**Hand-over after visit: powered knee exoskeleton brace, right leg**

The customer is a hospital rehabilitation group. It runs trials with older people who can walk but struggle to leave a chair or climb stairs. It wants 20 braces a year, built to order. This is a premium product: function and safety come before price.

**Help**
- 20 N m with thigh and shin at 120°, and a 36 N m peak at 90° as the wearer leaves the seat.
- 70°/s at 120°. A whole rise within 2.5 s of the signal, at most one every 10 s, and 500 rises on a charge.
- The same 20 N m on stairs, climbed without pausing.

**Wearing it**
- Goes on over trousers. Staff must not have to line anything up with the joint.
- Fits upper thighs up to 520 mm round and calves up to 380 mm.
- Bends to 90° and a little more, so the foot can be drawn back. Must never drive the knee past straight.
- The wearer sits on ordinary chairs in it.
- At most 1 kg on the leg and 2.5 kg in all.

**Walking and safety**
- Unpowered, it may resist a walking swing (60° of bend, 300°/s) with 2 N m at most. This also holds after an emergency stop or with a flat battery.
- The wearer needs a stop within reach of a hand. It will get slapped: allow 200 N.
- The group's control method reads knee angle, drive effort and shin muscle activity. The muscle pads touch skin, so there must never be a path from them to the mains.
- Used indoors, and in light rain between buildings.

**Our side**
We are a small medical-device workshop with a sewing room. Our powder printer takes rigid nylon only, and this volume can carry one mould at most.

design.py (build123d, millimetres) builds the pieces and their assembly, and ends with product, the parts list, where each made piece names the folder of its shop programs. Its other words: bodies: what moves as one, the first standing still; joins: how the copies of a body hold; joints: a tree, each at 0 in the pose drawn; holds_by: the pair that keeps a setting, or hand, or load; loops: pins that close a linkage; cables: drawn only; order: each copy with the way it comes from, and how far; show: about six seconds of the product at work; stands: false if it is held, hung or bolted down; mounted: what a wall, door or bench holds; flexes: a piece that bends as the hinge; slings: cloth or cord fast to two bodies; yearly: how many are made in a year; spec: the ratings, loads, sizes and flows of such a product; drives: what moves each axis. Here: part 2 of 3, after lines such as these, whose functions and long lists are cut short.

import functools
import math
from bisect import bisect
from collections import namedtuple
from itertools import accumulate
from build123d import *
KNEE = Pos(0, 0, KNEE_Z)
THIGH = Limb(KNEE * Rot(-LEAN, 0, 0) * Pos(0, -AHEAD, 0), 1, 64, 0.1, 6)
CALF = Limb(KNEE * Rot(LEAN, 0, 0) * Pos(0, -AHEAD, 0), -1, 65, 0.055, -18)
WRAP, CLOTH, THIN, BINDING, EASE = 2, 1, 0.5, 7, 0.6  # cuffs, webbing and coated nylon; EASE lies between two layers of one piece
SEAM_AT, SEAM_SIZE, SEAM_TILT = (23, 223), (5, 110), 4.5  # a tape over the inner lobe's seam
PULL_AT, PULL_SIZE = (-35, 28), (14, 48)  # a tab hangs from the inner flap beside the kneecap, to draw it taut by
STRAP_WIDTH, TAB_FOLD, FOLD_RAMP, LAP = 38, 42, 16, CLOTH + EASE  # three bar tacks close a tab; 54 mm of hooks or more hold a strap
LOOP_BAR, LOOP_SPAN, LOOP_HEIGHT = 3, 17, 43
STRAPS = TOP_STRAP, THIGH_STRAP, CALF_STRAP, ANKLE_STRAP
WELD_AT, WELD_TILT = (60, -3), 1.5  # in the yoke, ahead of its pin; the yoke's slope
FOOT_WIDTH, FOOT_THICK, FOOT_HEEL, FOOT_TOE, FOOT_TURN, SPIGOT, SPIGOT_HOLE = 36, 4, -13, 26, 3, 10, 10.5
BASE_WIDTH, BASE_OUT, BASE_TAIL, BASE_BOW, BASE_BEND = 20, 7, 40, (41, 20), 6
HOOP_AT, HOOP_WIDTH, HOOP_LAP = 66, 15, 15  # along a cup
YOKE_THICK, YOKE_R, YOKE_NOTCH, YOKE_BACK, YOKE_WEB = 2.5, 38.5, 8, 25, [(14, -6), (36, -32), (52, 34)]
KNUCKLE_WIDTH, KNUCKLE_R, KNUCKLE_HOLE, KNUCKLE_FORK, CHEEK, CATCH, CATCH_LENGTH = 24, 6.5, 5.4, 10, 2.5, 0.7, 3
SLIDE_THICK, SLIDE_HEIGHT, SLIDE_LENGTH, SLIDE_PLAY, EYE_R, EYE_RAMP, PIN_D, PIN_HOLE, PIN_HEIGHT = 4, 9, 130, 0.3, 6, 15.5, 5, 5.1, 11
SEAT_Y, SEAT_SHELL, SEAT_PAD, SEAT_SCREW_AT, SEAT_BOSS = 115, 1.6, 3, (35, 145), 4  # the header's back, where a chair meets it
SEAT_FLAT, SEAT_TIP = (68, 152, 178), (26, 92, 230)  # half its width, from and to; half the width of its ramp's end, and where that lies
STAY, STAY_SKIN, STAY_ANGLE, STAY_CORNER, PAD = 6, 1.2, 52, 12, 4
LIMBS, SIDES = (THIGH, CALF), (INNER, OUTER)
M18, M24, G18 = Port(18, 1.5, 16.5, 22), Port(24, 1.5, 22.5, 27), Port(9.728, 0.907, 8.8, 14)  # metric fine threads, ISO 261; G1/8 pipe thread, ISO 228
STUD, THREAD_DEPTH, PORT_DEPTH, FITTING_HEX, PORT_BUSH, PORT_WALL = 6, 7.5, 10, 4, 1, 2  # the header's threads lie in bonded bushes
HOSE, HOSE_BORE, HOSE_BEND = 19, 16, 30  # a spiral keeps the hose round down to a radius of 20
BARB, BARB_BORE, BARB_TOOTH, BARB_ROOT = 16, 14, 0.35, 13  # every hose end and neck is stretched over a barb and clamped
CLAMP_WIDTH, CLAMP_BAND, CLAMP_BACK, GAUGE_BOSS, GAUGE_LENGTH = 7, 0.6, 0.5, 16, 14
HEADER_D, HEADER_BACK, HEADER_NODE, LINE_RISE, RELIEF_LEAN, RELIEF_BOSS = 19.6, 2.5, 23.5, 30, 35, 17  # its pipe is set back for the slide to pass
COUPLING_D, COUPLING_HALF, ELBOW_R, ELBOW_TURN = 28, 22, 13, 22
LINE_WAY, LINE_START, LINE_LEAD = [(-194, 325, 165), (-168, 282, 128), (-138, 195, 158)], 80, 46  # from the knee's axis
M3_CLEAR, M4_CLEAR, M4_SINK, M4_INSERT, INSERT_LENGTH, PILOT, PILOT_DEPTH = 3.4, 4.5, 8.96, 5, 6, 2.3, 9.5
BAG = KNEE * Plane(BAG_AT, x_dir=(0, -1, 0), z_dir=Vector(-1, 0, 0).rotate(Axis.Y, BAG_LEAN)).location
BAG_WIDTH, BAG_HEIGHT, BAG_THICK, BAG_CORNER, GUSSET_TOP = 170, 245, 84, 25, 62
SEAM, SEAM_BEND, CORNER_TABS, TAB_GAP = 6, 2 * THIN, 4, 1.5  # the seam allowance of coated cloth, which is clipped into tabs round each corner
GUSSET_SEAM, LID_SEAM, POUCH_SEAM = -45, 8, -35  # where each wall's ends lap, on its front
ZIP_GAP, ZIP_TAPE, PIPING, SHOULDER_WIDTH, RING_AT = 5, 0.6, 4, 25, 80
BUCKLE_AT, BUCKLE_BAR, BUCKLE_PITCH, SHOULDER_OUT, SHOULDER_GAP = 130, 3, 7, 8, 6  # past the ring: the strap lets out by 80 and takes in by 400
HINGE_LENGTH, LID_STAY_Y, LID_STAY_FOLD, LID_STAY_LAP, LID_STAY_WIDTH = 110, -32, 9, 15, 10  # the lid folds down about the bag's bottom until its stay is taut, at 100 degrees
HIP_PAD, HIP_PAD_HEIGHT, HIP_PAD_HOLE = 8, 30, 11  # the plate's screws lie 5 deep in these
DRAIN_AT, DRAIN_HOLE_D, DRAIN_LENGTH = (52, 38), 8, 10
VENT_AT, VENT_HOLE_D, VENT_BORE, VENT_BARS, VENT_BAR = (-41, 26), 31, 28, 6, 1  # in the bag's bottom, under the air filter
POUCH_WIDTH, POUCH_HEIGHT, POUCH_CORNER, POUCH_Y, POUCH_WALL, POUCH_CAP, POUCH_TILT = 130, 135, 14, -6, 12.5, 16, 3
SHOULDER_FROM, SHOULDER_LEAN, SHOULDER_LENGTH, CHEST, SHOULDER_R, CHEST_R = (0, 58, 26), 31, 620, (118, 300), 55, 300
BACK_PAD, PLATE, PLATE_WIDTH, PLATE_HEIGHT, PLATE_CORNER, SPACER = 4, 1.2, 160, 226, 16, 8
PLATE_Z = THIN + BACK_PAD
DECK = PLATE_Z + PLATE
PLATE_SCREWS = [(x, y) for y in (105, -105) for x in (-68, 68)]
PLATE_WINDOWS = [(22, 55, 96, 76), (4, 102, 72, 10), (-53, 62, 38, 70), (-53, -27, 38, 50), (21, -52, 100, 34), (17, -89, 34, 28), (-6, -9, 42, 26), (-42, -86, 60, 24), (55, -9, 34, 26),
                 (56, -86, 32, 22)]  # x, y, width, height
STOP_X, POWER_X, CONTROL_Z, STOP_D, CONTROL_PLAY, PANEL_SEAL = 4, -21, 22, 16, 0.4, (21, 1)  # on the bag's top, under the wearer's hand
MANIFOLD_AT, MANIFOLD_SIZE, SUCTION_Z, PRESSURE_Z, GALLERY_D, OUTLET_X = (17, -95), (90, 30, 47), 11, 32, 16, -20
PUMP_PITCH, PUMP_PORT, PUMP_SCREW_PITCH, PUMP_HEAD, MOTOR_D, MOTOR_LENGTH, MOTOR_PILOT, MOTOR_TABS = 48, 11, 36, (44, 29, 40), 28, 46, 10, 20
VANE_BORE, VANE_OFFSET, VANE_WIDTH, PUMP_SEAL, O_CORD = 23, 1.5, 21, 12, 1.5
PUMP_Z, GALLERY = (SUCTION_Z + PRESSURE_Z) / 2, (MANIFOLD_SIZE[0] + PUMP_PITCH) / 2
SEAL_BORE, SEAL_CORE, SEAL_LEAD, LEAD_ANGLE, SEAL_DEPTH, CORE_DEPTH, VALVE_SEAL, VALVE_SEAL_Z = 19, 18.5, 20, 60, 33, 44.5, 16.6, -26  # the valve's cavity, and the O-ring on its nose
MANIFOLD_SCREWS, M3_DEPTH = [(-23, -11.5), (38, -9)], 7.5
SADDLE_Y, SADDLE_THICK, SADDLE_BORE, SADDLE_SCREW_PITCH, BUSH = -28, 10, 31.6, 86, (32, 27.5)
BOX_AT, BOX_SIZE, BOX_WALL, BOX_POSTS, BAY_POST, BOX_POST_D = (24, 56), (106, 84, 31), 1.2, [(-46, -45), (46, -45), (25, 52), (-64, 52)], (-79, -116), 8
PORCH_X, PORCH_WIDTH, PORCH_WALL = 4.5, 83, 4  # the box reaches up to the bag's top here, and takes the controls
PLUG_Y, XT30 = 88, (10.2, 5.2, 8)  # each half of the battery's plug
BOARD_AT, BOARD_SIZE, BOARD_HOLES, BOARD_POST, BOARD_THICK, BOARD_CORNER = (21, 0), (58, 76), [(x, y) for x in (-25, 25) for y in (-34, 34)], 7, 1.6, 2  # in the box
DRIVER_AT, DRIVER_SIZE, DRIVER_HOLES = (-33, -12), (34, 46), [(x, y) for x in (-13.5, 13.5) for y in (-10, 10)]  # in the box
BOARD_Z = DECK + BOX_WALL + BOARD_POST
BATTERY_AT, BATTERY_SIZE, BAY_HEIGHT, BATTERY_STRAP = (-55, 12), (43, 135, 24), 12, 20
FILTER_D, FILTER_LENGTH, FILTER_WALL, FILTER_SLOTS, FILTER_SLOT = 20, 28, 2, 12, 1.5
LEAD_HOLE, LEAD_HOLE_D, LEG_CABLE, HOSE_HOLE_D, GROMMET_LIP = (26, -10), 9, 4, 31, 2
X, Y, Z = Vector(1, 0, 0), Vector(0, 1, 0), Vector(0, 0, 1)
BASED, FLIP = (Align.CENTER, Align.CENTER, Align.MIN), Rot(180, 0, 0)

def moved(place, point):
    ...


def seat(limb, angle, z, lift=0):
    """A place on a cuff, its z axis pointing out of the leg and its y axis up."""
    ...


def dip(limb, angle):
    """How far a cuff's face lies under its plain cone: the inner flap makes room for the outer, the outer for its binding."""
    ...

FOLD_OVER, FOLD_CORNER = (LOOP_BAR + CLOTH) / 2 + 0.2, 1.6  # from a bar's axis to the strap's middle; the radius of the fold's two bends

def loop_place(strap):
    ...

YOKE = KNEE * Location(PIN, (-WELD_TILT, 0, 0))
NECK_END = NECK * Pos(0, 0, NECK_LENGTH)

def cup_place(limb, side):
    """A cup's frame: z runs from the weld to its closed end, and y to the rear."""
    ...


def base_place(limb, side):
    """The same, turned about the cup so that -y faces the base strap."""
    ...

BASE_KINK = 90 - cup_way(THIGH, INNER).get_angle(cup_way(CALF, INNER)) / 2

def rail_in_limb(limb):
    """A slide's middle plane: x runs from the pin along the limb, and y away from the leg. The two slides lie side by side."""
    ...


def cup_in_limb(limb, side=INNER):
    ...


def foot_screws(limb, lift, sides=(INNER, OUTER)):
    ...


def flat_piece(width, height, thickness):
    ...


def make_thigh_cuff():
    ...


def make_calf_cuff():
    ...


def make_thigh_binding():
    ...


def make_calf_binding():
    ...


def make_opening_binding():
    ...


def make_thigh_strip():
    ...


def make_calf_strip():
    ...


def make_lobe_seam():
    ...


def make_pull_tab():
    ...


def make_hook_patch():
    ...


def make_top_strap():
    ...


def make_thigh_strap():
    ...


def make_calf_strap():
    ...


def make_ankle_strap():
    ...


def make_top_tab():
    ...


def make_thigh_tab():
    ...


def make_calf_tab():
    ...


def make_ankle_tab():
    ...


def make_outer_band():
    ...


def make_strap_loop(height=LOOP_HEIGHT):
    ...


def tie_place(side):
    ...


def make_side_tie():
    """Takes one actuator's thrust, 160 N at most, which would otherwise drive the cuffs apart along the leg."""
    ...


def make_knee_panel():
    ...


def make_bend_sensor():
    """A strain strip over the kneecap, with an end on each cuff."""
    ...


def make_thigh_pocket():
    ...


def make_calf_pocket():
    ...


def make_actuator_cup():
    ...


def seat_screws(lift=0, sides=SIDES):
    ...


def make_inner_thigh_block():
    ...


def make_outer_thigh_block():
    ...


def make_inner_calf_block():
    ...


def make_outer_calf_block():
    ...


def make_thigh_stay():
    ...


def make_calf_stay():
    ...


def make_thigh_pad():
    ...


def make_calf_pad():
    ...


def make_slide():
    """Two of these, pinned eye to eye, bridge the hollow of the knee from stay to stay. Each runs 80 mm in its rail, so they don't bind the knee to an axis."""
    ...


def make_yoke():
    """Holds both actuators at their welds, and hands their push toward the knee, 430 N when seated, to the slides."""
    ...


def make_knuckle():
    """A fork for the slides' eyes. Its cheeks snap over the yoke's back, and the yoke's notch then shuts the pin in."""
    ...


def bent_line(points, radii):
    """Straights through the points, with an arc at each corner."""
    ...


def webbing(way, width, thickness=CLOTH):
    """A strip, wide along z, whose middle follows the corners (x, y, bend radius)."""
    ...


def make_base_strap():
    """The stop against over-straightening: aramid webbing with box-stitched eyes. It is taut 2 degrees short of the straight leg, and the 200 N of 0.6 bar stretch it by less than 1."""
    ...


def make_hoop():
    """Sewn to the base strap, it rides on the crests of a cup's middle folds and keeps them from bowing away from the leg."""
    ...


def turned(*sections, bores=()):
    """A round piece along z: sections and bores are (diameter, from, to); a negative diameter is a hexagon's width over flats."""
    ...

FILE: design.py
def make_screw(d, length, head, high):
    """A button or pan head with its socket."""
    with BuildPart() as part:
        Cylinder(head / 2, high, align=BASED)
        fillet(part.edges().sort_by(Axis.Z)[-1], high * 0.8)
        add(turned((d, -length, 0)))
        add(turned((-0.63 * d, high * 0.35, high)), mode=Mode.SUBTRACT)
    return part.part


def make_sunk_screw(d, length, head):
    with BuildPart() as part:
        Cone(d / 2, head / 2, (head - d) / 2, align=(Align.CENTER, Align.CENTER, Align.MAX))
        add(turned((d, -length, 0)))
        add(turned((-2.5, -1.5, 0)), mode=Mode.SUBTRACT)
    return part.part


def make_cap_screw(d, length):
    return turned((d, -length, 0), (d + 2.5, 0, d), bores=[(-2.5, d / 2, d)])


def make_ring(outside, bore, length, start=0):
    return turned((outside, start, start + length), bores=[(bore, start, start + length)])


def make_lock_nut(over_flats, d, height):
    return turned((-over_flats, 0, height), bores=[(d, 0, height)])


def make_o_ring(bore):
    with BuildPart() as part:
        Torus((bore + O_CORD) / 2, O_CORD / 2)
    return part.part


def barb(root):
    """A hose barb with two teeth, along z from root."""
    shank = HOSE_BORE / 2
    with BuildPart() as part:
        with BuildSketch(Plane.XZ):
            with Locations((0, root)):
                Polygon((0, 0), (shank, 0), *((shank + tooth, BARB - back) for back in (8, 4) for tooth in (0, BARB_TOOTH)), (shank, BARB), (0, BARB), align=None)
        revolve(axis=Axis.Z)
    return part.part


def make_drain_fitting():
    with BuildPart() as part:
        add(barb(0))
        add(turned((-HOSE, -FITTING_HEX, 0)))
        add(turned((G18.d, -FITTING_HEX, BARB), (BARB_BORE - 1, THREAD_DEPTH - FITTING_HEX, BARB)), mode=Mode.SUBTRACT)
    return part.part


def make_drain_screw():
    return turned((G18.d, -STUD, 0), (-G18.over_flats, 0, FITTING_HEX))


def make_gallery_plug():
    return turned((M18.d, -STUD, 0), (M18.d + 1.5, 0, 2), bores=[(-8, -3, 2)])


def make_air_filter():
    """A cup of porous polyethylene. The pumps and the swinging knee breathe through it, and it silences the dump valve."""
    floor = FILTER_LENGTH - FILTER_WALL
    with BuildPart() as part:
        add(turned((M18.d, -STUD, 0), (M18.d + 2.5, 0, 1), (-M18.d, 1, FITTING_HEX), (FILTER_D, FITTING_HEX, FILTER_LENGTH),
                   bores=[(BARB_BORE, -STUD, FITTING_HEX), (FILTER_D - 2 * FILTER_WALL, FITTING_HEX, floor)]))
        with Locations((0, 0, FITTING_HEX + FILTER_WALL)), PolarLocations(FILTER_D / 2, FILTER_SLOTS):
            Box(3 * FILTER_WALL, FILTER_SLOT, floor - FITTING_HEX - FILTER_WALL, align=BASED, mode=Mode.SUBTRACT)
    return part.part


ELBOW_END = Location((ELBOW_R, 0, COUPLING_HALF + ELBOW_R), (0, 90, 0))


def coupling_half(stud=False):
    """A quarter turn parts the halves. Neither has a valve, so the uncoupled leg swings free."""
    with BuildPart() as part:
        Cylinder(COUPLING_D / 2, COUPLING_HALF, align=BASED)
        chamfer(part.edges().filter_by(GeomType.CIRCLE), 1)
        if stud:
            add(turned((M24.d, -STUD, 0)))
        Hole(BARB_BORE / 2)
    return part.part


def make_coupling_body():
    return coupling_half(stud=True)


def make_coupling_insert():
    with BuildPart() as part:
        add(coupling_half())
        with BuildSketch(Plane.XY.offset(COUPLING_HALF)):
            Circle(HOSE / 2)
            Circle(BARB_BORE / 2, mode=Mode.SUBTRACT)
        revolve(axis=Axis((ELBOW_R, 0, COUPLING_HALF), Y), revolution_arc=90)
        with Locations(ELBOW_END):
            add(barb(0))
            Cylinder(BARB_BORE / 2, BARB, align=BASED, mode=Mode.SUBTRACT)
    return part.part


def make_hose_clamp():
    with BuildPart() as part:
        with BuildSketch(Plane.XY.offset(CLAMP_BACK)):
            Circle(HOSE / 2 + CLAMP_BAND)
            Rectangle(HOSE / 2 + 3, 5, align=(Align.MIN, Align.CENTER))
            Circle(HOSE / 2, mode=Mode.SUBTRACT)
        extrude(amount=CLAMP_WIDTH)
    return part.part


def hose(way):
    with BuildPart() as part:
        with BuildSketch(Plane(way @ 0, z_dir=way % 0)):
            Circle(HOSE / 2)
            Circle(HOSE_BORE / 2, mode=Mode.SUBTRACT)
        sweep(path=way)
    return part.part


NODES = [cup_in_limb(THIGH, side) * NECK_END * Pos(0, 0, BARB_ROOT) for side in SIDES]  # the header's ends, on the thigh
HEADER_LEGS = [*(node * FLIP for node in NODES), NODES[1] * Rot(0, LINE_RISE - 90, 0)]
GAUGE, RELIEF = NODES[0] * Rot(0, 90, 0) * Pos(0, 0, GAUGE_BOSS), NODES[0] * Rot(RELIEF_LEAN, 0, 0) * Pos(0, 0, RELIEF_BOSS)
HEADER_PORTS = (M18, RELIEF, RELIEF_BOSS), (G18, GAUGE, GAUGE_BOSS)
LINE_END = THIGH.place * HEADER_LEGS[2] * Pos(0, 0, BARB_ROOT)
MANIFOLD = Pos(*MANIFOLD_AT, DECK)
INLET_PORT, PLUG_PORT = (Plane((-MANIFOLD_SIZE[0] / 2, 0, z), x_dir=-Y, z_dir=-X).location for z in (SUCTION_Z, PRESSURE_Z))
OUTLET_PORT = Plane((OUTLET_X, -MANIFOLD_SIZE[1] / 2, PRESSURE_Z), x_dir=X, z_dir=-Y).location
VALVE_PORT = Pos(PUMP_PITCH / 2, 0, MANIFOLD_SIZE[2])
COUPLED = MANIFOLD * OUTLET_PORT * Location((0, 0, COUPLING_HALF), (0, 0, 180 - ELBOW_TURN))
OUTLET = COUPLED * ELBOW_END


def seat_shell():
    """Lies flush with the thigh blocks' backs and runs down to the cuff, so that a chair bears on a broad face and its edge finds nothing to catch."""
    (wide, start, knee), (narrow, low, end) = SEAT_FLAT, SEAT_TIP
    tongue, first = SEAT_SCREW_AT[0] + SPIGOT / 2 + 1, SEAT_SCREW_AT[1] - SPIGOT / 2 - 1
    back, half = [(SEAT_Y, first), (SEAT_Y, knee), (low, end)], [(tongue, first), (tongue, start), (wide, start), (wide, knee), (narrow, end)]
    with BuildPart() as part:
        with BuildSketch(Plane.YZ):
            Polygon(*back, *((y - SEAT_SHELL, z) for y, z in back[::-1]), align=None)
        extrude(amount=wide, both=True)
        with BuildSketch(Plane.XZ) as outline:
            Polygon(*half, *((-x, z) for x, z in half[::-1]), align=None)
            fillet(outline.vertices(), 5)
        extrude(amount=-2 * SEAT_Y, mode=Mode.INTERSECT)
        with BuildSketch(*(Plane.YZ.offset(side * (narrow - 8)) for side in SIDES)):
            Polygon((SEAT_Y - 1, first), (SEAT_Y - 1, knee), (low - 1, end), (low + 2, NODES[0].position.Z), align=None)
        extrude(amount=SEAT_SHELL / 2, both=True)
        with Locations((0, SEAT_Y, NODES[0].position.Z)):
            Box(2 * (WELD_AT[0] + SEAT_BOSS), SEAT_BOSS, 2 * SEAT_BOSS, align=(Align.CENTER, Align.MAX, Align.CENTER))
        with Locations(*seat_screws()):
            add(turned((SPIGOT + 1, -SEAT_BOSS, 0)))
            Box(SPIGOT - 2, NODES[0].position.Z - SEAT_SCREW_AT[1], SEAT_BOSS, align=(Align.CENTER, Align.MAX, Align.MAX))
            CounterSinkHole(M4_CLEAR / 2, M4_SINK / 2, SEAT_BOSS, 90)
    return part.part


def make_header():
    """Joins the leg hose to both actuators. It is screwed to the thigh blocks, so a tug on the hose doesn't reach the soft necks."""
    across = NODES[1] * Pos(0, HEADER_BACK) * Rot(0, 90, 0)
    with BuildPart() as part:
        add(seat_shell())
        with Locations(*NODES):
            Sphere(HEADER_NODE / 2)
        with Locations(across):
            add(turned((HEADER_D, -2, 2 * WELD_AT[0] + 2)))
        with Locations(*HEADER_LEGS):
            Cylinder(HOSE / 2, BARB_ROOT, align=BASED)
            add(barb(BARB_ROOT))
        for port, place, length in HEADER_PORTS:
            with Locations(place):
                add(turned((port.d + 2 * (PORT_BUSH + PORT_WALL), -THREAD_DEPTH - PORT_WALL, 0), (port.core + 2 * PORT_WALL, -length, 0)))
        with Locations(*NODES):
            Sphere(HOSE_BORE / 2 + 1, mode=Mode.SUBTRACT)
        with Locations(across):
            add(turned((HOSE_BORE, 0, 2 * WELD_AT[0])), mode=Mode.SUBTRACT)
        for port, place, length in HEADER_PORTS:
            with Locations(place):
                CounterBoreHole(port.core / 2, port.d / 2 + PORT_BUSH + 0.1, THREAD_DEPTH, length)
        with Locations(*HEADER_LEGS):
            Cylinder(BARB_BORE / 2, BARB_ROOT + BARB, align=BASED, mode=Mode.SUBTRACT)
    return part.part


def seat_pad_outline():
    wide, _, knee = SEAT_FLAT
    with BuildSketch() as outline:
        with Locations((0, knee)):
            RectangleRounded(2 * wide, knee - SEAT_SCREW_AT[1] + 8, 5, align=(Align.CENTER, Align.MAX))
        with Locations(*((side * SEAT_SCREW_AT[0], SEAT_SCREW_AT[1]) for side in SIDES)):
            Circle(SPIGOT / 2, mode=Mode.SUBTRACT)
    return outline.sketch


def make_seat_pad():
    with BuildPart() as part:
        extrude(seat_pad_outline(), SEAT_PAD)
    return part.part


def make_port_bush(port):
    return make_ring(port.d + 2 * PORT_BUSH, port.d, THREAD_DEPTH, -THREAD_DEPTH)


def make_relief_valve():
    """Blows off by its side windows. Its knob lifts the poppet, to vent the actuators by hand."""
    with BuildPart() as part:
        add(turned((M18.d, -STUD, 0), (-M18.over_flats, 0, FITTING_HEX), (20, FITTING_HEX, 20), (4, 20, 22), (10, 22, 25), bores=[(12, -STUD, FITTING_HEX)]))
        with Locations((0, 0, 11)):
            Cylinder(5, 2 * M18.d, rotation=(0, 90, 0), mode=Mode.SUBTRACT)
    return part.part


def line_way():
    """Rearward from the coupling in a loop that the seated hip takes up, and into the header from the thigh's outer side."""
    start, free = (moved(KNEE.inverse() * BAG * OUTLET, (0, 0, s)) for s in (0, LINE_START))
    last, end = (moved(KNEE.inverse() * LINE_END, (0, 0, s)) for s in (LINE_LEAD, 0))
    return bent_line([start, free, *map(Vector, LINE_WAY), last, end], [HOSE_BEND] * (len(LINE_WAY) + 2))


def make_leg_hose():  # its cloth cover is round, as the hose fills it
    return hose(line_way())


def make_lead_splitter():
    with BuildPart() as part:
        Box(16, 22, LEG_CABLE, align=BASED)
        fillet(part.edges().filter_by(Axis.Y).group_by(Axis.Z)[-1], LEG_CABLE - 0.5)
    return part.part


def make_electrode():
    """A gel pad with three snap contacts."""
    with BuildPart() as part:
        with BuildSketch():
            SlotOverall(54, 18, rotation=90)
        extrude(amount=1)
        with GridLocations(0, 18, 1, 3):
            Cylinder(4, 4, align=BASED)
        Box(4, 36, 3, align=BASED)
    return part.part


# ---- The bag
def rim(width, height, corner, start, end, inset, thickness):
    with BuildPart() as part:
        with BuildSketch(Plane.XY.offset(start)):
            RectangleRounded(width - 2 * inset, height - 2 * inset, corner - inset)
            inset += thickness
            RectangleRounded(width - 2 * inset, height - 2 * inset, corner - inset, mode=Mode.SUBTRACT)
        extrude(amount=end - start)
    return part.part


def wall_way(outline, seam, start=-SEAM):
    """One strip all round; its last end is joggled out and laps over the first."""
    width, height, corner = outline
    x, y, bend = (width - THIN) / 2, (height - THIN) / 2, corner - THIN / 2
    return [(x, seam + start, 0), (x, y, bend), (-x, y, bend), (-x, -y, bend), (x, -y, bend), (x, seam - 2.5 * SEAM, 10), (x + THIN + EASE, seam - 1.5 * SEAM, 10), (x + THIN + EASE, seam + start + 2 * SEAM, 0)]


def bag_wall(way, depth, holes=(), tilt=0):
    with BuildPart() as part:
        with Locations((0, 0, depth)):
            add(webbing(way, 2 * depth, THIN))
        split(bisect_by=Plane.XY.offset(depth).rotated((-tilt, 0, 0)), keep=Keep.BOTTOM)
        for place, d in holes:
            with Locations(place):
                Cylinder(d / 2, 8 * THIN, mode=Mode.SUBTRACT)
    return part.part

def panel_corners(outline):
    """Where a panel's folds meet."""
    width, height, corner = outline
    radius = corner - THIN - SEAM_BEND
    centres = [Vector(x * (width / 2 - corner), y * (height / 2 - corner)) for x, y in ((1, 1), (-1, 1), (-1, -1), (1, -1))]
    return [centre + (X * radius).rotate(Axis.Z, 90 * (k + n / CORNER_TABS)) for k, centre in enumerate(centres) for n in range(CORNER_TABS + 1)]


def panel_tabs(outline):
    """The root of each tab: its middle, the way out, and its width."""
    corners = panel_corners(outline)
    return [((a + b) / 2, (b - a).cross(Z).normalized(), (b - a).length - TAB_GAP) for a, b in zip(corners, corners[1:] + corners[:1])]


def panel_outline(outline, holes, is_facing):
    with BuildSketch() as flat:
        Polygon(*panel_corners(outline), align=None)
        for at, d in holes:
            with Locations(at):
                Circle(d / 2, mode=Mode.SUBTRACT)
        if is_facing:
            RectangleRounded(*(size - 2 * (SEAM + 2) for size in outline[:2]), outline[2] - SEAM - 2, mode=Mode.SUBTRACT)
    return flat.sketch


def panel(outline, holes=(), is_facing=False):
    """A flat panel with its allowance turned up all round, to be stitched inside its wall. A facing is only the rim of one, by which a wall is sewn onto the lid."""
    fold = [(-1, THIN / 2, 0), (SEAM_BEND - THIN / 2, THIN / 2, SEAM_BEND - THIN / 2), (SEAM_BEND - THIN / 2, SEAM, 0)]
    with BuildPart() as part:
        extrude(panel_outline(outline, holes, is_facing), THIN)
        add([Plane(middle, x_dir=out, z_dir=out.cross(Z)) * webbing(fold, width, THIN) for middle, out, width in panel_tabs(outline)])
    return part.part


BAG_OUTLINE, POUCH_OUTLINE = (BAG_WIDTH, BAG_HEIGHT, BAG_CORNER), (POUCH_WIDTH, POUCH_HEIGHT, POUCH_CORNER)
BACK_HOLES = [*((at, M4_CLEAR) for at in PLATE_SCREWS), (LEAD_HOLE, LEAD_HOLE_D)]
STOP, POWER = (Plane((x, BAG_HEIGHT / 2, CONTROL_Z), x_dir=Z, z_dir=Y).location for x in (STOP_X, POWER_X))
CONTROL_HOLES = [(place, STOP_D + CONTROL_PLAY) for place in (STOP, POWER)]
HOSE_GROMMET, DRAIN, VENT = (Plane((x, -BAG_HEIGHT / 2, z), z_dir=Y).location for x, z in ((COUPLED.position.X, COUPLED.position.Z), DRAIN_AT, VENT_AT))
GUSSET = wall_way(BAG_OUTLINE, GUSSET_SEAM), GUSSET_TOP, [*CONTROL_HOLES, (HOSE_GROMMET, HOSE_HOLE_D), (DRAIN, DRAIN_HOLE_D), (VENT, VENT_HOLE_D)]
LID_WALL = wall_way(BAG_OUTLINE, LID_SEAM), BAG_THICK - GUSSET_TOP - ZIP_GAP
POUCH_FOOT, POUCH_RIM = (wall_way(POUCH_OUTLINE, POUCH_SEAM), POUCH_WALL), (wall_way(POUCH_OUTLINE, POUCH_SEAM), POUCH_CAP, (), POUCH_TILT)
POUCH_PIPING, LID_PIPING = ((wall_way((width + 2 * THIN, height + 2 * THIN, corner + THIN), seam, SEAM + 1), PIPING) for (width, height, corner), seam in ((POUCH_OUTLINE, POUCH_SEAM), (BAG_OUTLINE, LID_SEAM)))
BOX = Pos(*BOX_AT, DECK)
UNDER_SCREWS = [(BOX_AT[0] + x, BOX_AT[1] + y) for x, y in (*BOX_POSTS, BAY_POST)] + [(MANIFOLD_AT[0] + side * SADDLE_SCREW_PITCH / 2, SADDLE_Y) for side in (-1, 1)]
UNDER_BOLTS = [(MANIFOLD_AT[0] + x, MANIFOLD_AT[1] + y) for x, y in MANIFOLD_SCREWS]
STRAP_SLOTS = [(BATTERY_AT[0] + side * (BATTERY_SIZE[0] + width - 0.4) / 2, width) for side, width in ((-1, 8), (1, 3.4))]  # the rear one is a notch in the plate's edge


def make_back_panel():
    return panel(BAG_OUTLINE, BACK_HOLES)


def back_pad_outline():
    with BuildSketch() as outline:
        RectangleRounded(PLATE_WIDTH + 6, PLATE_HEIGHT + 10, PLATE_CORNER + 6)
        with Locations(*PLATE_SCREWS):
            Circle(SPACER / 2 + 0.25, mode=Mode.SUBTRACT)
        with Locations(*UNDER_SCREWS, *UNDER_BOLTS):
            Circle(3.5, mode=Mode.SUBTRACT)
        with Locations(LEAD_HOLE):
            Circle(LEAD_HOLE_D / 2 + GROMMET_LIP + 0.5, mode=Mode.SUBTRACT)
        with Locations(BATTERY_AT):
            RectangleRounded(BATTERY_SIZE[0] + 4, BATTERY_STRAP + 4, 2, mode=Mode.SUBTRACT)
    return outline.sketch


def make_back_pad():
    with BuildPart() as part:
        extrude(back_pad_outline(), BACK_PAD)
    return part.part


def hip_pad_outline():
    with BuildSketch() as outline:
        RectangleRounded(BAG_WIDTH - 4, BAG_HEIGHT - 4, BAG_CORNER - 2)
        with Locations((0, BAG_HEIGHT / 2 - 2)):
            Rectangle(BAG_WIDTH, 2 * HIP_PAD_HEIGHT, mode=Mode.INTERSECT)
        with Locations(*PLATE_SCREWS[:2]):
            Circle(HIP_PAD_HOLE / 2, mode=Mode.SUBTRACT)
    return outline.sketch


def make_hip_pad():
    with BuildPart() as part:
        extrude(hip_pad_outline(), HIP_PAD)
    return part.part


def make_gusset():
    return bag_wall(*GUSSET)


def make_lid_wall():
    return bag_wall(*LID_WALL)


def make_bag_lid():
    return panel(BAG_OUTLINE)


def make_lid_piping():
    return bag_wall(*LID_PIPING)


HINGE_SIZE = HINGE_LENGTH, ZIP_GAP + 2 * SEAM


def make_lid_hinge():
    return flat_piece(*HINGE_SIZE, CLOTH)


def lid_stay_way():
    """From the gusset, just under the zip's tape, to the lid; it lies folded while the lid is shut."""
    wall, low, lid, bend = (BAG_WIDTH - CLOTH) / 2 - THIN, GUSSET_TOP - SEAM - 2 * CLOTH, BAG_THICK - THIN - CLOTH / 2, 2.5
    return [(wall, low - bend - LID_STAY_LAP, 0), (wall, low, bend), (LID_STAY_FOLD, low, bend), (LID_STAY_FOLD, lid, bend), (wall - SEAM / 2, lid, 0)]


def make_lid_stay():
    return webbing(lid_stay_way(), LID_STAY_WIDTH)


def make_pouch_piping():
    return bag_wall(*POUCH_PIPING)


def make_pouch_facing():
    return panel(POUCH_OUTLINE, is_facing=True)


def make_pouch_wall():
    return bag_wall(*POUCH_FOOT)


def make_pouch_rim():
    return bag_wall(*POUCH_RIM)


def make_pouch_lid():
    return panel(POUCH_OUTLINE)


def make_zip(outline, hinge=0):
    """Its tape laps inside both edges, and the coil stands between them."""
    with BuildPart() as part:
        add(rim(*outline, -SEAM, ZIP_GAP + SEAM, THIN, ZIP_TAPE))
        add(rim(*outline, 0.5, ZIP_GAP - 0.5, -0.4, THIN + 0.4))
        if hinge:
            with Locations((0, -outline[1] / 2, 0)):
                Box(hinge, 10, 40, mode=Mode.SUBTRACT)
    return part.part


def make_zip_slider():
    with BuildPart() as part:
        with BuildSketch():
            Trapezoid(7, 11, 83)
        extrude(amount=2.5)
        with BuildSketch(Plane.XY.offset(2.5)):
            with Locations((0, -8)):
                SlotOverall(24, 6, rotation=90)
            with Locations((0, -15)):
                SlotOverall(6, 3, rotation=90, mode=Mode.SUBTRACT)
        extrude(amount=1.2)
    return part.part


SHOULDER_SIDE = BAG_WIDTH / 2 + CLOTH / 2
RING = Location((SHOULDER_SIDE + FOLD_OVER, RING_AT, 0), (0, 0, -SHOULDER_OUT))  # at the ring's lower bar, with y along the strap
ROUND_BAR = (LOOP_BAR + CLOTH) / 2
BUCKLE_MIDDLE = FOLD_OVER - SHOULDER_GAP / 2


def eye_way(x, y):
    """An end that lies back on its webbing, which runs up along x to a bar at y."""
    return [(x + LAP, y - TAB_FOLD - FOLD_RAMP, 0), (x + LAP, y - FOLD_RAMP, 8), (x + 2 * FOLD_OVER, y - 5, 8), (x + 2 * FOLD_OVER, y + ROUND_BAR, FOLD_CORNER), (x, y + ROUND_BAR, FOLD_CORNER)]


def shoulder_tab_way():
    return [*eye_way(SHOULDER_SIDE, RING_AT), (SHOULDER_SIDE, 0, 0)]


def shoulder_way():
    """From the slide's middle bar down through the ring, up through the slide, and over the shoulder to the bag's rear."""
    side = SHOULDER_GAP / 2
    doubled = [*eye_way(-side, BUCKLE_AT), (-side, LOOP_SPAN - ROUND_BAR, 2.2), (side, LOOP_SPAN - ROUND_BAR, 2.2), (side, CHEST[1] - RING_AT, CHEST_R)]
    return [*((*tuple(moved(RING, (x, y, 0)))[:2], r) for x, y, r in doubled), *((way * (SHOULDER_R + 2), SHOULDER_LENGTH, SHOULDER_R) for way in (1, -1)),
            (-CHEST[0], CHEST[1], CHEST_R), (-SHOULDER_SIDE, 125, CHEST_R), (-SHOULDER_SIDE, 0, 0)]


def make_shoulder_tab():
    return webbing(shoulder_tab_way(), SHOULDER_WIDTH)


def make_shoulder_strap():
    return webbing(shoulder_way(), SHOULDER_WIDTH)


def make_strap_slide():
    """The strap's end is sewn round the middle bar, and its running part is pinched between that and the outer bars."""
    outer = (SHOULDER_GAP + CLOTH) / 2 + 1
    with BuildPart() as part:
        with Locations((0, 0, (outer + BUCKLE_MIDDLE) / 2)), GridLocations(SHOULDER_WIDTH + BUCKLE_BAR + 0.6, 0, 2, 1):
            Box(BUCKLE_BAR, 2 * BUCKLE_PITCH + BUCKLE_BAR + 1, 3 * BUCKLE_BAR)
        fillet(part.edges(), 1)
        with Locations((0, 0, outer)), GridLocations(0, 2 * BUCKLE_PITCH, 1, 2):
            Box(SHOULDER_WIDTH + BUCKLE_BAR, BUCKLE_BAR, 2)
        with Locations((0, 0, BUCKLE_MIDDLE)):
            Cylinder(BUCKLE_BAR / 2, SHOULDER_WIDTH + BUCKLE_BAR, rotation=(0, 90, 0))
    return part.part


def make_drain():
    with BuildPart() as part:
        add(make_grommet(DRAIN_HOLE_D, 4))
        add(make_ring(6, 4, DRAIN_LENGTH, -DRAIN_LENGTH))
    return part.part


def make_grommet(hole, bore):
    return turned((hole + 2 * GROMMET_LIP, -1.5, 0), (hole, 0, THIN), (hole + 2 * GROMMET_LIP, THIN, THIN + 1.5), bores=[(bore, -1.5, THIN + 1.5)])


def make_vent_grommet():
    """The bag breathes by this grille, which faces down, away from the rain."""
    with BuildPart() as part:
        add(make_grommet(VENT_HOLE_D, VENT_BORE))
        with BuildSketch():
            with GridLocations(VENT_BORE / (VENT_BARS + 1), 0, VENT_BARS, 1):
                Rectangle(VENT_BAR, VENT_HOLE_D)
            Circle(VENT_HOLE_D / 2 - VENT_BAR, mode=Mode.INTERSECT)
        extrude(amount=2 * VENT_BAR)
    return part.part


def make_cable_tie():
    """Drawn tight on the leg cable behind its grommet, so that a tug doesn't reach the plug."""
    with BuildPart() as part:
        with BuildSketch():
            Circle(LEG_CABLE / 2 + 1)
            Rectangle(LEG_CABLE / 2 + 4, 4, align=(Align.MIN, Align.CENTER))
            Circle(LEG_CABLE / 2, mode=Mode.SUBTRACT)
        extrude(amount=2.5)
    return part.part


# ---- The pump unit
def plate_outline():
    with BuildSketch() as outline:
        RectangleRounded(PLATE_WIDTH, PLATE_HEIGHT, PLATE_CORNER)
        for x, y, width, height in PLATE_WINDOWS:
            with Locations((x, y)):
                RectangleRounded(width, height, 4, mode=Mode.SUBTRACT)
        for x, width in STRAP_SLOTS:
            with Locations((x, BATTERY_AT[1])):
                RectangleRounded(width, BATTERY_STRAP + 2, 1, mode=Mode.SUBTRACT)
        for places, d in ((UNDER_SCREWS + UNDER_BOLTS, M3_CLEAR), (PLATE_SCREWS, M4_CLEAR), ([LEAD_HOLE], LEAD_HOLE_D + 5)):
            with Locations(*places):
                Circle(d / 2, mode=Mode.SUBTRACT)
    return outline.sketch


def make_plate():
    with BuildPart() as part:
        extrude(plate_outline(), PLATE)
    return part.part


PUMP_XS = -PUMP_PITCH / 2, PUMP_PITCH / 2
PUMP_PORTS = [(x, z) for x in PUMP_XS for z in (SUCTION_Z, PRESSURE_Z)]
PUMP_SCREWS = [(x + side * PUMP_SCREW_PITCH / 2, PUMP_Z) for x in PUMP_XS for side in (-1, 1)]


def on_pump_face(x, z, lift=0):
    return Plane((x, MANIFOLD_SIZE[1] / 2 + lift, z), x_dir=X, z_dir=Y).location


RING_DEPTH = MANIFOLD_SIZE[2] - PRESSURE_Z + GALLERY_D / 2 + 0.5


def make_manifold():
    """Two galleries put the pumps side by side between the air filter and the leg. The dump valve's stepped cavity joins them: a ring chamber in the upper one,
    and under it a reamed bore with a lead-in, which is all that the valve's O-ring touches."""
    length, width, height = MANIFOLD_SIZE
    with BuildPart() as part:
        Box(length, width, height, align=BASED)
        for port, places in ((M18, (INLET_PORT, PLUG_PORT)), (M24, (OUTLET_PORT, VALVE_PORT))):
            with Locations(*places):
                CounterBoreHole(port.core / 2, port.d / 2, THREAD_DEPTH, PORT_DEPTH)
        with Locations(INLET_PORT, PLUG_PORT):
            Hole(GALLERY_D / 2, GALLERY)
        with Locations(VALVE_PORT):
            CounterBoreHole(SEAL_CORE / 2, M24.core / 2, RING_DEPTH, CORE_DEPTH)
        with Locations(VALVE_PORT * Pos(0, 0, -RING_DEPTH)):
            CounterSinkHole(SEAL_BORE / 2, SEAL_LEAD / 2, SEAL_DEPTH - RING_DEPTH, LEAD_ANGLE)
        with Locations(*(on_pump_face(*p) for p in PUMP_PORTS)):
            Hole(PUMP_PORT / 2, width / 2)
        with Locations(*(on_pump_face(*p) for p in PUMP_SCREWS), *(Pos(x, y) * FLIP for x, y in MANIFOLD_SCREWS)):
            CounterBoreHole(2.5 / 2, 3 / 2, M3_DEPTH, M3_DEPTH + 1)
    return part.part


def make_dump_valve():
    """Open without current. Air enters its cage from the ring chamber, however it is turned, and leaves by its nose."""
    nose, windows, groove = VALVE_SEAL_Z - 2.5, PRESSURE_Z - MANIFOLD_SIZE[2], 1.4 * O_CORD
    with BuildPart() as part:
        add(turned((SEAL_BORE - 0.1, nose, 0), (M24.d, -STUD, 0), (-M24.over_flats, 0, FITTING_HEX), (26, FITTING_HEX, 30), bores=[(BARB_BORE, nose, windows + BARB_BORE / 2)]))
        add(make_ring(SEAL_BORE, VALVE_SEAL, groove, VALVE_SEAL_Z - groove / 2), mode=Mode.SUBTRACT)
        with Locations((0, 0, windows)), PolarLocations(SEAL_BORE / 2, 4):
            Box(SEAL_BORE, 8.5, BARB_BORE, mode=Mode.SUBTRACT)
    return part.part


def make_pump_head():
    width, length, height = PUMP_HEAD
    with BuildPart() as part:
        with BuildSketch():
            RectangleRounded(width, height, 18)
        extrude(amount=length)
        with GridLocations(PUMP_SCREW_PITCH, 0, 2, 1):
            Hole(M3_CLEAR / 2)
        add(turned((MOTOR_PILOT, length - 3, length)), mode=Mode.SUBTRACT)
        with BuildSketch(Plane.XY.offset(3)):  # the room of the rotor and its four carbon vanes, off the motor's axis
            with Locations((VANE_OFFSET, 0)):
                Circle(VANE_BORE / 2)
            SlotOverall(PRESSURE_Z - SUCTION_Z + PUMP_PORT + 1, PUMP_PORT + 1, rotation=90)
        extrude(amount=VANE_WIDTH, mode=Mode.SUBTRACT)
        with GridLocations(0, PRESSURE_Z - SUCTION_Z, 1, 2):
            add(turned((PUMP_PORT, 0, 6), (PUMP_SEAL + 2.4 * O_CORD, 0, 0.8 * O_CORD)), mode=Mode.SUBTRACT)
    return part.part


def make_pump_motor():
    with BuildPart() as part:
        Cylinder(MOTOR_D / 2, MOTOR_LENGTH, align=BASED)
        fillet(part.edges().sort_by(Axis.Z)[-1], 1)
        add(turned((9, MOTOR_LENGTH, MOTOR_LENGTH + 2)))
        add(turned((MOTOR_PILOT, -3, 0)))
        with Locations((0, 0, MOTOR_LENGTH)), GridLocations(MOTOR_TABS, 0, 2, 1):
            Box(0.6, 3, 3, align=BASED)
    return part.part


def make_saddle():
    with BuildPart() as part:
        with BuildSketch(Plane.XZ):
            Rectangle(SADDLE_SCREW_PITCH + 8, PUMP_Z, align=(Align.CENTER, Align.MIN))
            with Locations(*((x, PUMP_Z) for x in PUMP_XS)):
                Circle(SADDLE_BORE / 2 + 2)
                Circle(SADDLE_BORE / 2, mode=Mode.SUBTRACT)
            with Locations((0, PUMP_Z / 2)):
                RectangleRounded(PUMP_PITCH - SADDLE_BORE - 4, PUMP_Z - 4, 2, mode=Mode.SUBTRACT)
        extrude(amount=SADDLE_THICK / 2, both=True)
        with GridLocations(SADDLE_SCREW_PITCH, 0, 2, 1):
            Cylinder(PILOT / 2, PILOT_DEPTH, align=BASED, mode=Mode.SUBTRACT)
    return part.part


def make_gauge():
    return turned((G18.d, -STUD, 0), (-G18.over_flats, 0, FITTING_HEX), (12, FITTING_HEX, GAUGE_LENGTH), bores=[(4, -STUD, 2)])


def make_stop_button():
    with BuildPart() as part:
        add(turned((25, 7, 14)))
        fillet(part.edges().sort_by(Axis.Z)[-1], 4)
        add(turned((STOP_D - 1, -30, 0), (STOP_D, -12, 0), (20, 0, 3), (12, 3, 7)))
    return part.part


def make_power_switch():
    return turned((STOP_D - 1, -26, 0), (STOP_D, -12, 0), (18, 0, 1.5), (12, 1.5, 2))


def make_battery_plug():
    """One half of an XT30 pair, keyed by its rounded side."""
    with BuildPart() as part:
        Box(*XT30, align=BASED)
        fillet(part.edges().filter_by(Axis.Z).group_by(Axis.X)[-1], 2)
    return part.part


BOX_NOTCHES = [(13, 20), (30, 8), (-32, 16)]  # x and width, in the lower wall: each lets its plug through
BOX_SILL, PLUG_ROOM = BOX_WALL + BOARD_POST, 11
BAY_AT = BATTERY_AT[0] - BOX_AT[0], BATTERY_AT[1] - BOX_AT[1]
BAY_SIZE = BATTERY_SIZE[0] + 3, BATTERY_SIZE[1] + 1
PORCH_AT = PORCH_X - BOX_AT[0], BAG_HEIGHT / 2 - THIN - BOX_AT[1]
BATTERY_PLUG = Plane((PORCH_X - PORCH_WIDTH / 2 - 2, PLUG_Y, CONTROL_Z), x_dir=Z, z_dir=X).location


def box_outline(inset=0):
    """One room for the boards and the controls' terminals, beside the battery's bay; the screw posts stand outside it."""
    (rear, above), top = (at + size / 2 for at, size in zip(BAY_AT, BAY_SIZE)), BOX_SIZE[1] / 2
    with BuildSketch() as outline:
        for x, y, u, v in ((rear, -top, BOX_SIZE[0] / 2, top), (PORCH_AT[0] - PORCH_WIDTH / 2, above, PORCH_AT[0] + PORCH_WIDTH / 2, PORCH_AT[1])):
            with Locations((x + inset, y + inset)):
                Rectangle(u - x - 2 * inset, v - y - 2 * inset, align=Align.MIN)
        fillet(outline.vertices(), 1)
        if not inset:
            with Locations(*BOX_POSTS):
                Circle(BOX_POST_D / 2)
    return outline.sketch


BOARD_POSTS = [(at[0] + x, at[1] + y) for at, holes in ((BOARD_AT, BOARD_HOLES), (DRIVER_AT, DRIVER_HOLES)) for x, y in holes]


def make_box():
    """Keeps splashes off the boards, and breathes only by its lower notches. The battery lies on the plate within a low wall, and comes out by hand."""
    _, height, depth = BOX_SIZE
    with BuildPart() as part:
        extrude(box_outline(), depth)
        extrude(Pos(0, 0, BOX_WALL) * box_outline(BOX_WALL), depth, mode=Mode.SUBTRACT)
        with Locations(BAY_AT):
            Box(*(size + 2 * BOX_WALL for size in BAY_SIZE), BAY_HEIGHT, align=BASED)
            Box(*BAY_SIZE, depth, align=BASED, mode=Mode.SUBTRACT)
        with Locations(PORCH_AT):  # the floor and the lid's tongue back this wall against a blow on the stop button
            Box(PORCH_WIDTH - 2, PORCH_WALL, depth - 2.5, align=(Align.CENTER, Align.MAX, Align.MIN))
            Box(2 * PORCH_WIDTH, 4 * THIN, 4 * THIN, mode=Mode.SUBTRACT)
        with Locations(BOX.inverse() * BATTERY_PLUG):
            with Locations((0, 0, 2)):
                Box(XT30[0] + 4, XT30[1] + 4, XT30[2] - 3, align=BASED)
            Box(XT30[0] + 0.2, XT30[1] + 0.2, XT30[2], align=BASED, mode=Mode.SUBTRACT)
        with Locations(BAY_POST):
            Cylinder(BOX_POST_D / 2 - 0.5, BAY_HEIGHT, align=BASED)
        with Locations(*BOARD_POSTS):
            Cylinder(3.2, BOX_WALL + BOARD_POST, align=BASED)
            Hole(PILOT / 2)
        with Locations(*BOX_POSTS, BAY_POST):
            Cylinder(PILOT / 2, PILOT_DEPTH, align=BASED, mode=Mode.SUBTRACT)
        with Locations(*((x, y, depth) for x, y in BOX_POSTS)):
            Hole(PILOT / 2, PILOT_DEPTH)
        for x, wide in BOX_NOTCHES:
            with Locations((x, -height / 2, BOX_SILL)):
                Box(wide, 4 * BOX_WALL, PLUG_ROOM, align=BASED, mode=Mode.SUBTRACT)
        for place, d in CONTROL_HOLES:
            with Locations(BOX.inverse() * place):
                Hole(d / 2, 2 * PORCH_WALL)
    return part.part


def make_box_lid():
    with BuildPart() as part:
        extrude(box_outline(), BOX_WALL)
        extrude(box_outline(BOX_WALL + 0.3), -2)
        extrude(box_outline(2 * BOX_WALL + 0.3), -2, mode=Mode.SUBTRACT)
        with Locations(*BOX_POSTS):
            Hole(M3_CLEAR / 2)
    return part.part


def circuit_board(size, holes):
    with BuildPart() as part:
        with BuildSketch():
            RectangleRounded(*size, BOARD_CORNER)
            with Locations(*holes):
                Circle(1.6, mode=Mode.SUBTRACT)
        extrude(amount=BOARD_THICK)
    return part.part


def make_controller_board():
    return circuit_board(BOARD_SIZE, BOARD_HOLES)


def make_motor_driver():
    with BuildPart() as part:
        add(circuit_board(DRIVER_SIZE, DRIVER_HOLES))
        for x, y, *size in ((0, -19, 22, 7, 9), (0, 19, 11, 7, 9), (13, 0, 5, 12, 6), (-4, -7, 10, 10, 2.4), (-4, 6, 10, 10, 2.4)):  # motor and supply terminals, logic plug, two bridges
            with Locations((x, y, BOARD_THICK)):
                Box(*size, align=BASED)
    return part.part


def make_battery():
    with BuildPart() as part:
        Box(*BATTERY_SIZE, align=BASED)
        fillet(part.edges().filter_by(Axis.Y), 3)
    return part.part


def battery_strap_way():
    """Round the battery and the plate; the ends lap on top."""
    x, low, top = (BATTERY_SIZE[0] + CLOTH) / 2, -PLATE - CLOTH / 2, BATTERY_SIZE[2] + CLOTH / 2
    return [(-x + 5, top, 0), (x, top, 3.5), (x, low, 1.5), (-x, low, 1.5), (-x, top + LAP, 3.5), (x - 5, top + LAP, 0)]


def make_battery_strap():
    return webbing(battery_strap_way(), BATTERY_STRAP)


# ---- Places
CUPS = [cup_place(limb, side) for side in SIDES for limb in LIMBS]  # inner thigh, inner calf, outer thigh, outer calf
RAILS = [limb.place * rail_in_limb(limb) for limb in LIMBS]
POUCH = BAG * Pos(0, POUCH_Y, BAG_THICK)
POUCH_FACE = POUCH * Location((0, 0.1, POUCH_WALL + ZIP_GAP + POUCH_CAP), (-POUCH_TILT, 0, 0))
SHOULDER = BAG * Location(SHOULDER_FROM, (-SHOULDER_LEAN, 0, 0))
PUMPS = [BAG * MANIFOLD * on_pump_face(x, PUMP_Z) for x in PUMP_XS]
SPLITTER = seat(THIGH, -76, 130, dip(THIGH, -76) - WRAP - 0.3) * Rot(0, 180, 0)
CLAMPS = [*(cup_place(limb, side) * NECK_END * FLIP * Rot(0, 0, 90 - 90 * side * limb.way) for side in SIDES for limb in LIMBS), LINE_END * Rot(0, 0, -90), BAG * OUTLET]
DRAINS = [cup_place(CALF, side) * NECK_END for side in SIDES]
BLOCK_SCREWS = [limb.place * place * FLIP for limb in LIMBS for place in foot_screws(limb, -WRAP - STAY)]
INSERTS = [*(place * Pos(0, 0, -STAY) for place in BLOCK_SCREWS), *(THIGH.place * place for place in seat_screws(-SEAT_BOSS))]
SEALED, BEHIND = Pos(0, 0, PANEL_SEAL[1]), Pos(0, 0, -THIN - PORCH_WALL) * FLIP
ELECTRODE = seat(CALF, -35, -95, dip(CALF, -35) - WRAP - 4.1)
UNDER = Pos(0, 0, PLATE_Z) * FLIP

if __name__ == "__main__":
    loop, cup, base_strap, clamp, hip_pad = make_strap_loop(), make_actuator_cup(), make_base_strap(), make_hose_clamp(), make_hip_pad()
    drain_fitting, drain_screw, slider, o_ring = make_drain_fitting(), make_drain_screw(), make_zip_slider(), make_o_ring(PUMP_SEAL)
    insert, washer, nut, stop_nut = make_ring(M4_INSERT, 4, INSERT_LENGTH, -INSERT_LENGTH), make_ring(9, 4.3, 0.8), make_lock_nut(7, 4, 5), make_lock_nut(19, STOP_D, 3)
    block_screw, header_screw, manifold_screw = make_sunk_screw(4, 12, M4_SINK), make_sunk_screw(4, 10, M4_SINK), make_screw(3, 8, 5.7, 1.65)
    bag_screw, tapping_screw, pump_screw = make_screw(4, 14, 7.6, 2.2), make_screw(2.9, 9.5, 5.5, 2.4), make_cap_screw(3, 35)
    side_tie, hoop, slide, piping = make_side_tie(), make_hoop(), make_slide(), make_pouch_piping()
    spacer, panel_seal = make_ring(SPACER, 4.3, BACK_PAD), make_ring(PANEL_SEAL[0], STOP_D, 1.2 * PANEL_SEAL[1])
    pump_head, pump_motor, motor_bush = make_pump_head(), make_pump_motor(), make_ring(*BUSH, SADDLE_THICK)
    assembly = Compound(children=[
        THIGH.place * make_thigh_cuff(),  # Thigh cuff-1
        CALF.place * make_calf_cuff(),  # Calf cuff-1
        THIGH.place * make_thigh_binding(),  # Thigh binding-1
        CALF.place * make_calf_binding(),  # Calf binding-1
        CALF.place * make_opening_binding(),  # Opening binding-1
        THIGH.place * make_thigh_strip(),  # Thigh strip-1
        CALF.place * make_calf_strip(),  # Calf strip-1
        THIGH.place * make_hook_patch(),  # Hook patch-1
        THIGH.place * seat(THIGH, *SEAM_AT, dip(THIGH, SEAM_AT[0])) * Rot(0, -SEAM_TILT, 0) * make_lobe_seam(),  # Lobe seam-1
        THIGH.place * seat(THIGH, *PULL_AT, dip(THIGH, PULL_AT[0])) * make_pull_tab(),  # Pull tab-1
        THIGH.place * make_top_strap(),  # Top strap-1
        THIGH.place * make_thigh_strap(),  # Thigh strap-1
        CALF.place * make_calf_strap(),  # Calf strap-1
        CALF.place * make_ankle_strap(),  # Ankle strap-1
        THIGH.place * make_top_tab(),  # Top tab-1
        THIGH.place * make_thigh_tab(),  # Thigh tab-1
        CALF.place * make_calf_tab(),  # Calf tab-1
        CALF.place * make_ankle_tab(),  # Ankle tab-1
        *[loop_place(strap) * loop for strap in STRAPS],  # Strap loop
        *[tie_place(side) * side_tie for side in SIDES],  # Side tie

        KNEE * make_outer_band(),  # Outer band-1
        KNEE * make_knee_panel(),  # Knee panel-1
        KNEE * make_bend_sensor(),  # Bend sensor-1
        THIGH.place * make_thigh_pocket(),  # Thigh pocket-1
        CALF.place * make_calf_pocket(),  # Calf pocket-1
        *[place * cup for place in CUPS],  # Actuator cup
        THIGH.place * make_inner_thigh_block(),  # Inner thigh block-1
        THIGH.place * make_outer_thigh_block(),  # Outer thigh block-1
        CALF.place * make_inner_calf_block(),  # Inner calf block-1
        CALF.place * make_outer_calf_block(),  # Outer calf block-1
        *[base_place(THIGH, side) * Location((side * BASE_OUT, 0, 0), (BASE_KINK, 0, 0)) * Plane.YZ.location * base_strap for side in SIDES],  # Base strap
        *[base_place(limb, side) * Location((0, 0, HOOP_AT), (0, 90 + 90 * side * limb.way, 0)) * hoop for side in SIDES for limb in LIMBS],  # Hoop
        YOKE * Pos(0, 0, -YOKE_THICK / 2) * make_yoke(),  # Yoke-1
        YOKE * make_knuckle(),  # Knuckle-1
        YOKE * Location((-KNUCKLE_WIDTH / 2, 0, 0), (0, 90, 0)) * turned((PIN_D, 0, KNUCKLE_WIDTH)),  # Yoke pin-1
        *[place * Pos(0, 0, -SLIDE_THICK / 2) * slide for place in RAILS],  # Slide
        *[place * insert for place in INSERTS],  # Insert
        *[place * block_screw for place in BLOCK_SCREWS],  # Block screw
        THIGH.place * make_thigh_stay(),  # Thigh stay-1
        CALF.place * make_calf_stay(),  # Calf stay-1
        THIGH.place * make_thigh_pad(),  # Thigh pad-1
        CALF.place * make_calf_pad(),  # Calf pad-1
        *[place * FLIP * drain_fitting for place in DRAINS],  # Drain fitting
        *[place * Pos(0, 0, FITTING_HEX) * drain_screw for place in DRAINS],  # Drain screw
        *[place * clamp for place in CLAMPS],  # Hose clamp
        THIGH.place * make_header(),  # Header-1
        *[THIGH.place * place * header_screw for place in seat_screws()],  # Header screw
        THIGH.place * Plane.XZ.offset(-SEAT_Y - SEAT_PAD).location * make_seat_pad(),  # Seat pad-1
        THIGH.place * GAUGE * make_port_bush(G18),  # Sensor bush-1
        THIGH.place * RELIEF * make_port_bush(M18),  # Relief bush-1
        THIGH.place * GAUGE * make_gauge(),  # Pressure sensor-1
        THIGH.place * RELIEF * make_relief_valve(),  # Relief valve-1
        KNEE * make_leg_hose(),  # Leg hose-1
        THIGH.place * SPLITTER * make_lead_splitter(),  # Lead splitter-1
        CALF.place * ELECTRODE * make_electrode(),  # Electrode-1
        BAG * make_back_panel(),  # Back panel-1
        BAG * make_gusset(),  # Gusset-1
        BAG * Pos(0, 0, GUSSET_TOP) * make_zip(BAG_OUTLINE, HINGE_LENGTH),  # Bag zip-1
        BAG * Pos(0, 0, GUSSET_TOP + ZIP_GAP) * make_lid_wall(),  # Lid wall-1
        BAG * Pos(0, 0, BAG_THICK) * Rot(0, 180, 0) * make_bag_lid(),  # Bag lid-1
        BAG * Pos(0, 0, BAG_THICK - PIPING) * make_lid_piping(),  # Lid piping-1
        BAG * Location((0, -BAG_HEIGHT / 2, GUSSET_TOP + ZIP_GAP / 2), (90, 0, 0)) * make_lid_hinge(),  # Lid hinge-1
        BAG * Pos(0, LID_STAY_Y) * Plane.XZ.location * make_lid_stay(),  # Lid stay-1
        *[place * piping for place in (POUCH, POUCH_FACE * Pos(0, 0, -PIPING))],  # Pouch piping
        POUCH * make_pouch_facing(),  # Pouch facing-1
        POUCH * make_pouch_wall(),  # Pouch wall-1
        POUCH * Pos(0, 0, POUCH_WALL) * make_zip(POUCH_OUTLINE),  # Pouch zip-1
        POUCH * Pos(0, 0, POUCH_WALL + ZIP_GAP) * make_pouch_rim(),  # Pouch rim-1
        POUCH_FACE * FLIP * make_pouch_lid(),  # Pouch lid-1
        BAG * Location((-BAG_WIDTH / 2 - 0.4, -20, GUSSET_TOP + ZIP_GAP / 2), (0, -90, 0)) * slider,  # Zip slider-1
        POUCH * Location((POUCH_WIDTH / 2 + 0.4, 42, POUCH_WALL + ZIP_GAP / 2), (0, 90, 0)) * slider,  # Zip slider-2
        SHOULDER * make_shoulder_strap(),  # Shoulder strap-1
        SHOULDER * make_shoulder_tab(),  # Shoulder tab-1
        SHOULDER * RING * Location((0, LOOP_SPAN / 2, 0), (0, 90, 90)) * make_strap_loop(SHOULDER_WIDTH + 3),  # Shoulder ring-1
        SHOULDER * RING * Location((0, BUCKLE_AT, 0), (0, 90, 0)) * make_strap_slide(),  # Strap slide-1
        *[BAG * Location((0, 0, -HIP_PAD), (0, 0, turn)) * hip_pad for turn in (0, 180)],  # Hip pad
        BAG * DRAIN * make_drain(),  # Drain-1
        BAG * HOSE_GROMMET * make_grommet(HOSE_HOLE_D, COUPLING_D),  # Hose grommet-1
        BAG * VENT * make_vent_grommet(),  # Vent grommet-1
        BAG * Pos(*LEAD_HOLE, 0) * make_grommet(LEAD_HOLE_D, LEG_CABLE),  # Lead grommet-1
        BAG * Pos(0, 0, THIN) * make_back_pad(),  # Back pad-1
        *[BAG * Pos(*at, THIN) * spacer for at in PLATE_SCREWS],  # Spacer
        BAG * Pos(*LEAD_HOLE, THIN + 1.5) * make_cable_tie(),  # Cable tie-1
        BAG * Pos(0, 0, PLATE_Z) * make_plate(),  # Plate-1
        *[BAG * Location((*at, 0), (180, 0, 0)) * washer for at in PLATE_SCREWS],  # Washer
        *[BAG * Location((*at, -0.8), (180, 0, 0)) * bag_screw for at in PLATE_SCREWS],  # Bag screw
        *[BAG * Pos(*at, DECK) * nut for at in PLATE_SCREWS],  # Bag nut
        BAG * MANIFOLD * make_manifold(),  # Manifold-1
        *[BAG * Pos(*at) * UNDER * manifold_screw for at in UNDER_BOLTS],  # Manifold screw
        *[BAG * MANIFOLD * on_pump_face(*at, 0.6) * o_ring for at in PUMP_PORTS],  # O-ring
        *[place * pump_head for place in PUMPS],  # Pump head
        *[place * Pos(0, 0, PUMP_HEAD[1]) * pump_motor for place in PUMPS],  # Pump motor
        *[BAG * MANIFOLD * on_pump_face(*at, PUMP_HEAD[1]) * pump_screw for at in PUMP_SCREWS],  # Pump screw
        BAG * Pos(MANIFOLD_AT[0], SADDLE_Y, DECK) * make_saddle(),  # Saddle-1
        *[BAG * Location((MANIFOLD_AT[0] + x, SADDLE_Y + SADDLE_THICK / 2, DECK + PUMP_Z), (90, 0, 0)) * motor_bush for x in PUMP_XS],  # Motor bush
        BAG * MANIFOLD * INLET_PORT * make_air_filter(),  # Air filter-1
        BAG * MANIFOLD * OUTLET_PORT * make_coupling_body(),  # Coupling body-1
        BAG * COUPLED * make_coupling_insert(),  # Coupling insert-1
        BAG * MANIFOLD * PLUG_PORT * make_gallery_plug(),  # Gallery plug-1
        BAG * MANIFOLD * VALVE_PORT * make_dump_valve(),  # Dump valve-1
        BAG * MANIFOLD * VALVE_PORT * Pos(0, 0, VALVE_SEAL_Z) * make_o_ring(VALVE_SEAL - 0.3),  # Valve seal-1
        BAG * BOX * make_box(),  # Box-1
        BAG * BOX * Pos(0, 0, BOX_SIZE[2]) * make_box_lid(),  # Box lid-1
        BAG * BOX * Pos(*BOARD_AT, BOARD_Z - DECK) * make_controller_board(),  # Controller board-1
        BAG * BOX * Pos(*DRIVER_AT, BOARD_Z - DECK) * make_motor_driver(),  # Motor driver-1
        *[BAG * Pos(*at) * UNDER * tapping_screw for at in UNDER_SCREWS],  # Tapping screw
        *[BAG * BOX * Pos(*at, BOARD_Z - DECK + BOARD_THICK) * tapping_screw for at in BOARD_POSTS],  # Tapping screw
        *[BAG * BOX * Pos(*at, BOX_SIZE[2] + BOX_WALL) * tapping_screw for at in BOX_POSTS],  # Tapping screw
        BAG * Pos(*BATTERY_AT, DECK) * make_battery(),  # Battery-1
        BAG * Pos(*BATTERY_AT, DECK) * Plane.XZ.location * make_battery_strap(),  # Battery strap-1
        BAG * STOP * SEALED * make_stop_button(),  # Stop button-1
        BAG * POWER * SEALED * make_power_switch(),  # Power switch-1
        *[BAG * place * BEHIND * stop_nut for place in (STOP, POWER)],  # Stop nut
        *[BAG * place * panel_seal for place in (STOP, POWER)],  # Panel seal
        BAG * BATTERY_PLUG * make_battery_plug(),  # Battery socket-1
        BAG * BATTERY_PLUG * FLIP * make_battery_plug(),  # Battery plug-1
    ])


def made(material, finish, *names, **words):
    return {name: {"folder": name.lower().replace(" ", "_"), "material": material, "finish": finish, **words} for name in names}


def bought(name, material, finish, grams, **words):
    return {"bought": name, "material": material, "finish": finish, "grams": grams, **words}


def thread(male, d, pitch, start, end):
    return {"male": male, "d": d, "pitch": pitch, "from": list(start), "to": list(end)}


def stud(port):
    return [thread(True, port.d, port.pitch, (0, 0, 0), (0, 0, -STUD))]


def tapped(port, *places):
    return [thread(False, port.d, port.pitch, place.position, moved(place, (0, 0, -THREAD_DEPTH))) for place in places]


def copies(name, first, last):
    return [f"{name}-{k}" for k in range(first, last + 1)]


def way_of(place, direction=Z):
    return list(moved(place, direction) - place.position)


def put(names, way, travel=60):
    return {"put": [names] if isinstance(names, str) else names, "from": list(way), "travel": travel}


def laid_on(*names, how="wound"):
    return [{"put": [name], "in_place": how} for name in names]


def clamp_on(number):
    """A clamp is slipped over its barb before the hose, and pinched after it."""
    return put(f"Hose clamp-{number}", way_of(CLAMPS[number - 1]), BARB)


def cable(d, colour, *points):
    """Through (body, point) pairs; a third entry is the direction there."""
    spots = [Vector(p[1]) for p in points]
    ways = [((b - p).normalized() if b != p else Vector()) + ((p - a).normalized() if a != p else Vector()) for a, p, b in zip(spots[:1] + spots, spots, spots[1:] + spots[-1:])]
    return {"d": d, "finish": f"{colour} plastic", "through": [[p[0], list(at), list((p[2] if len(p) > 2 else way).normalized())] for p, at, way in zip(points, spots, ways)]}
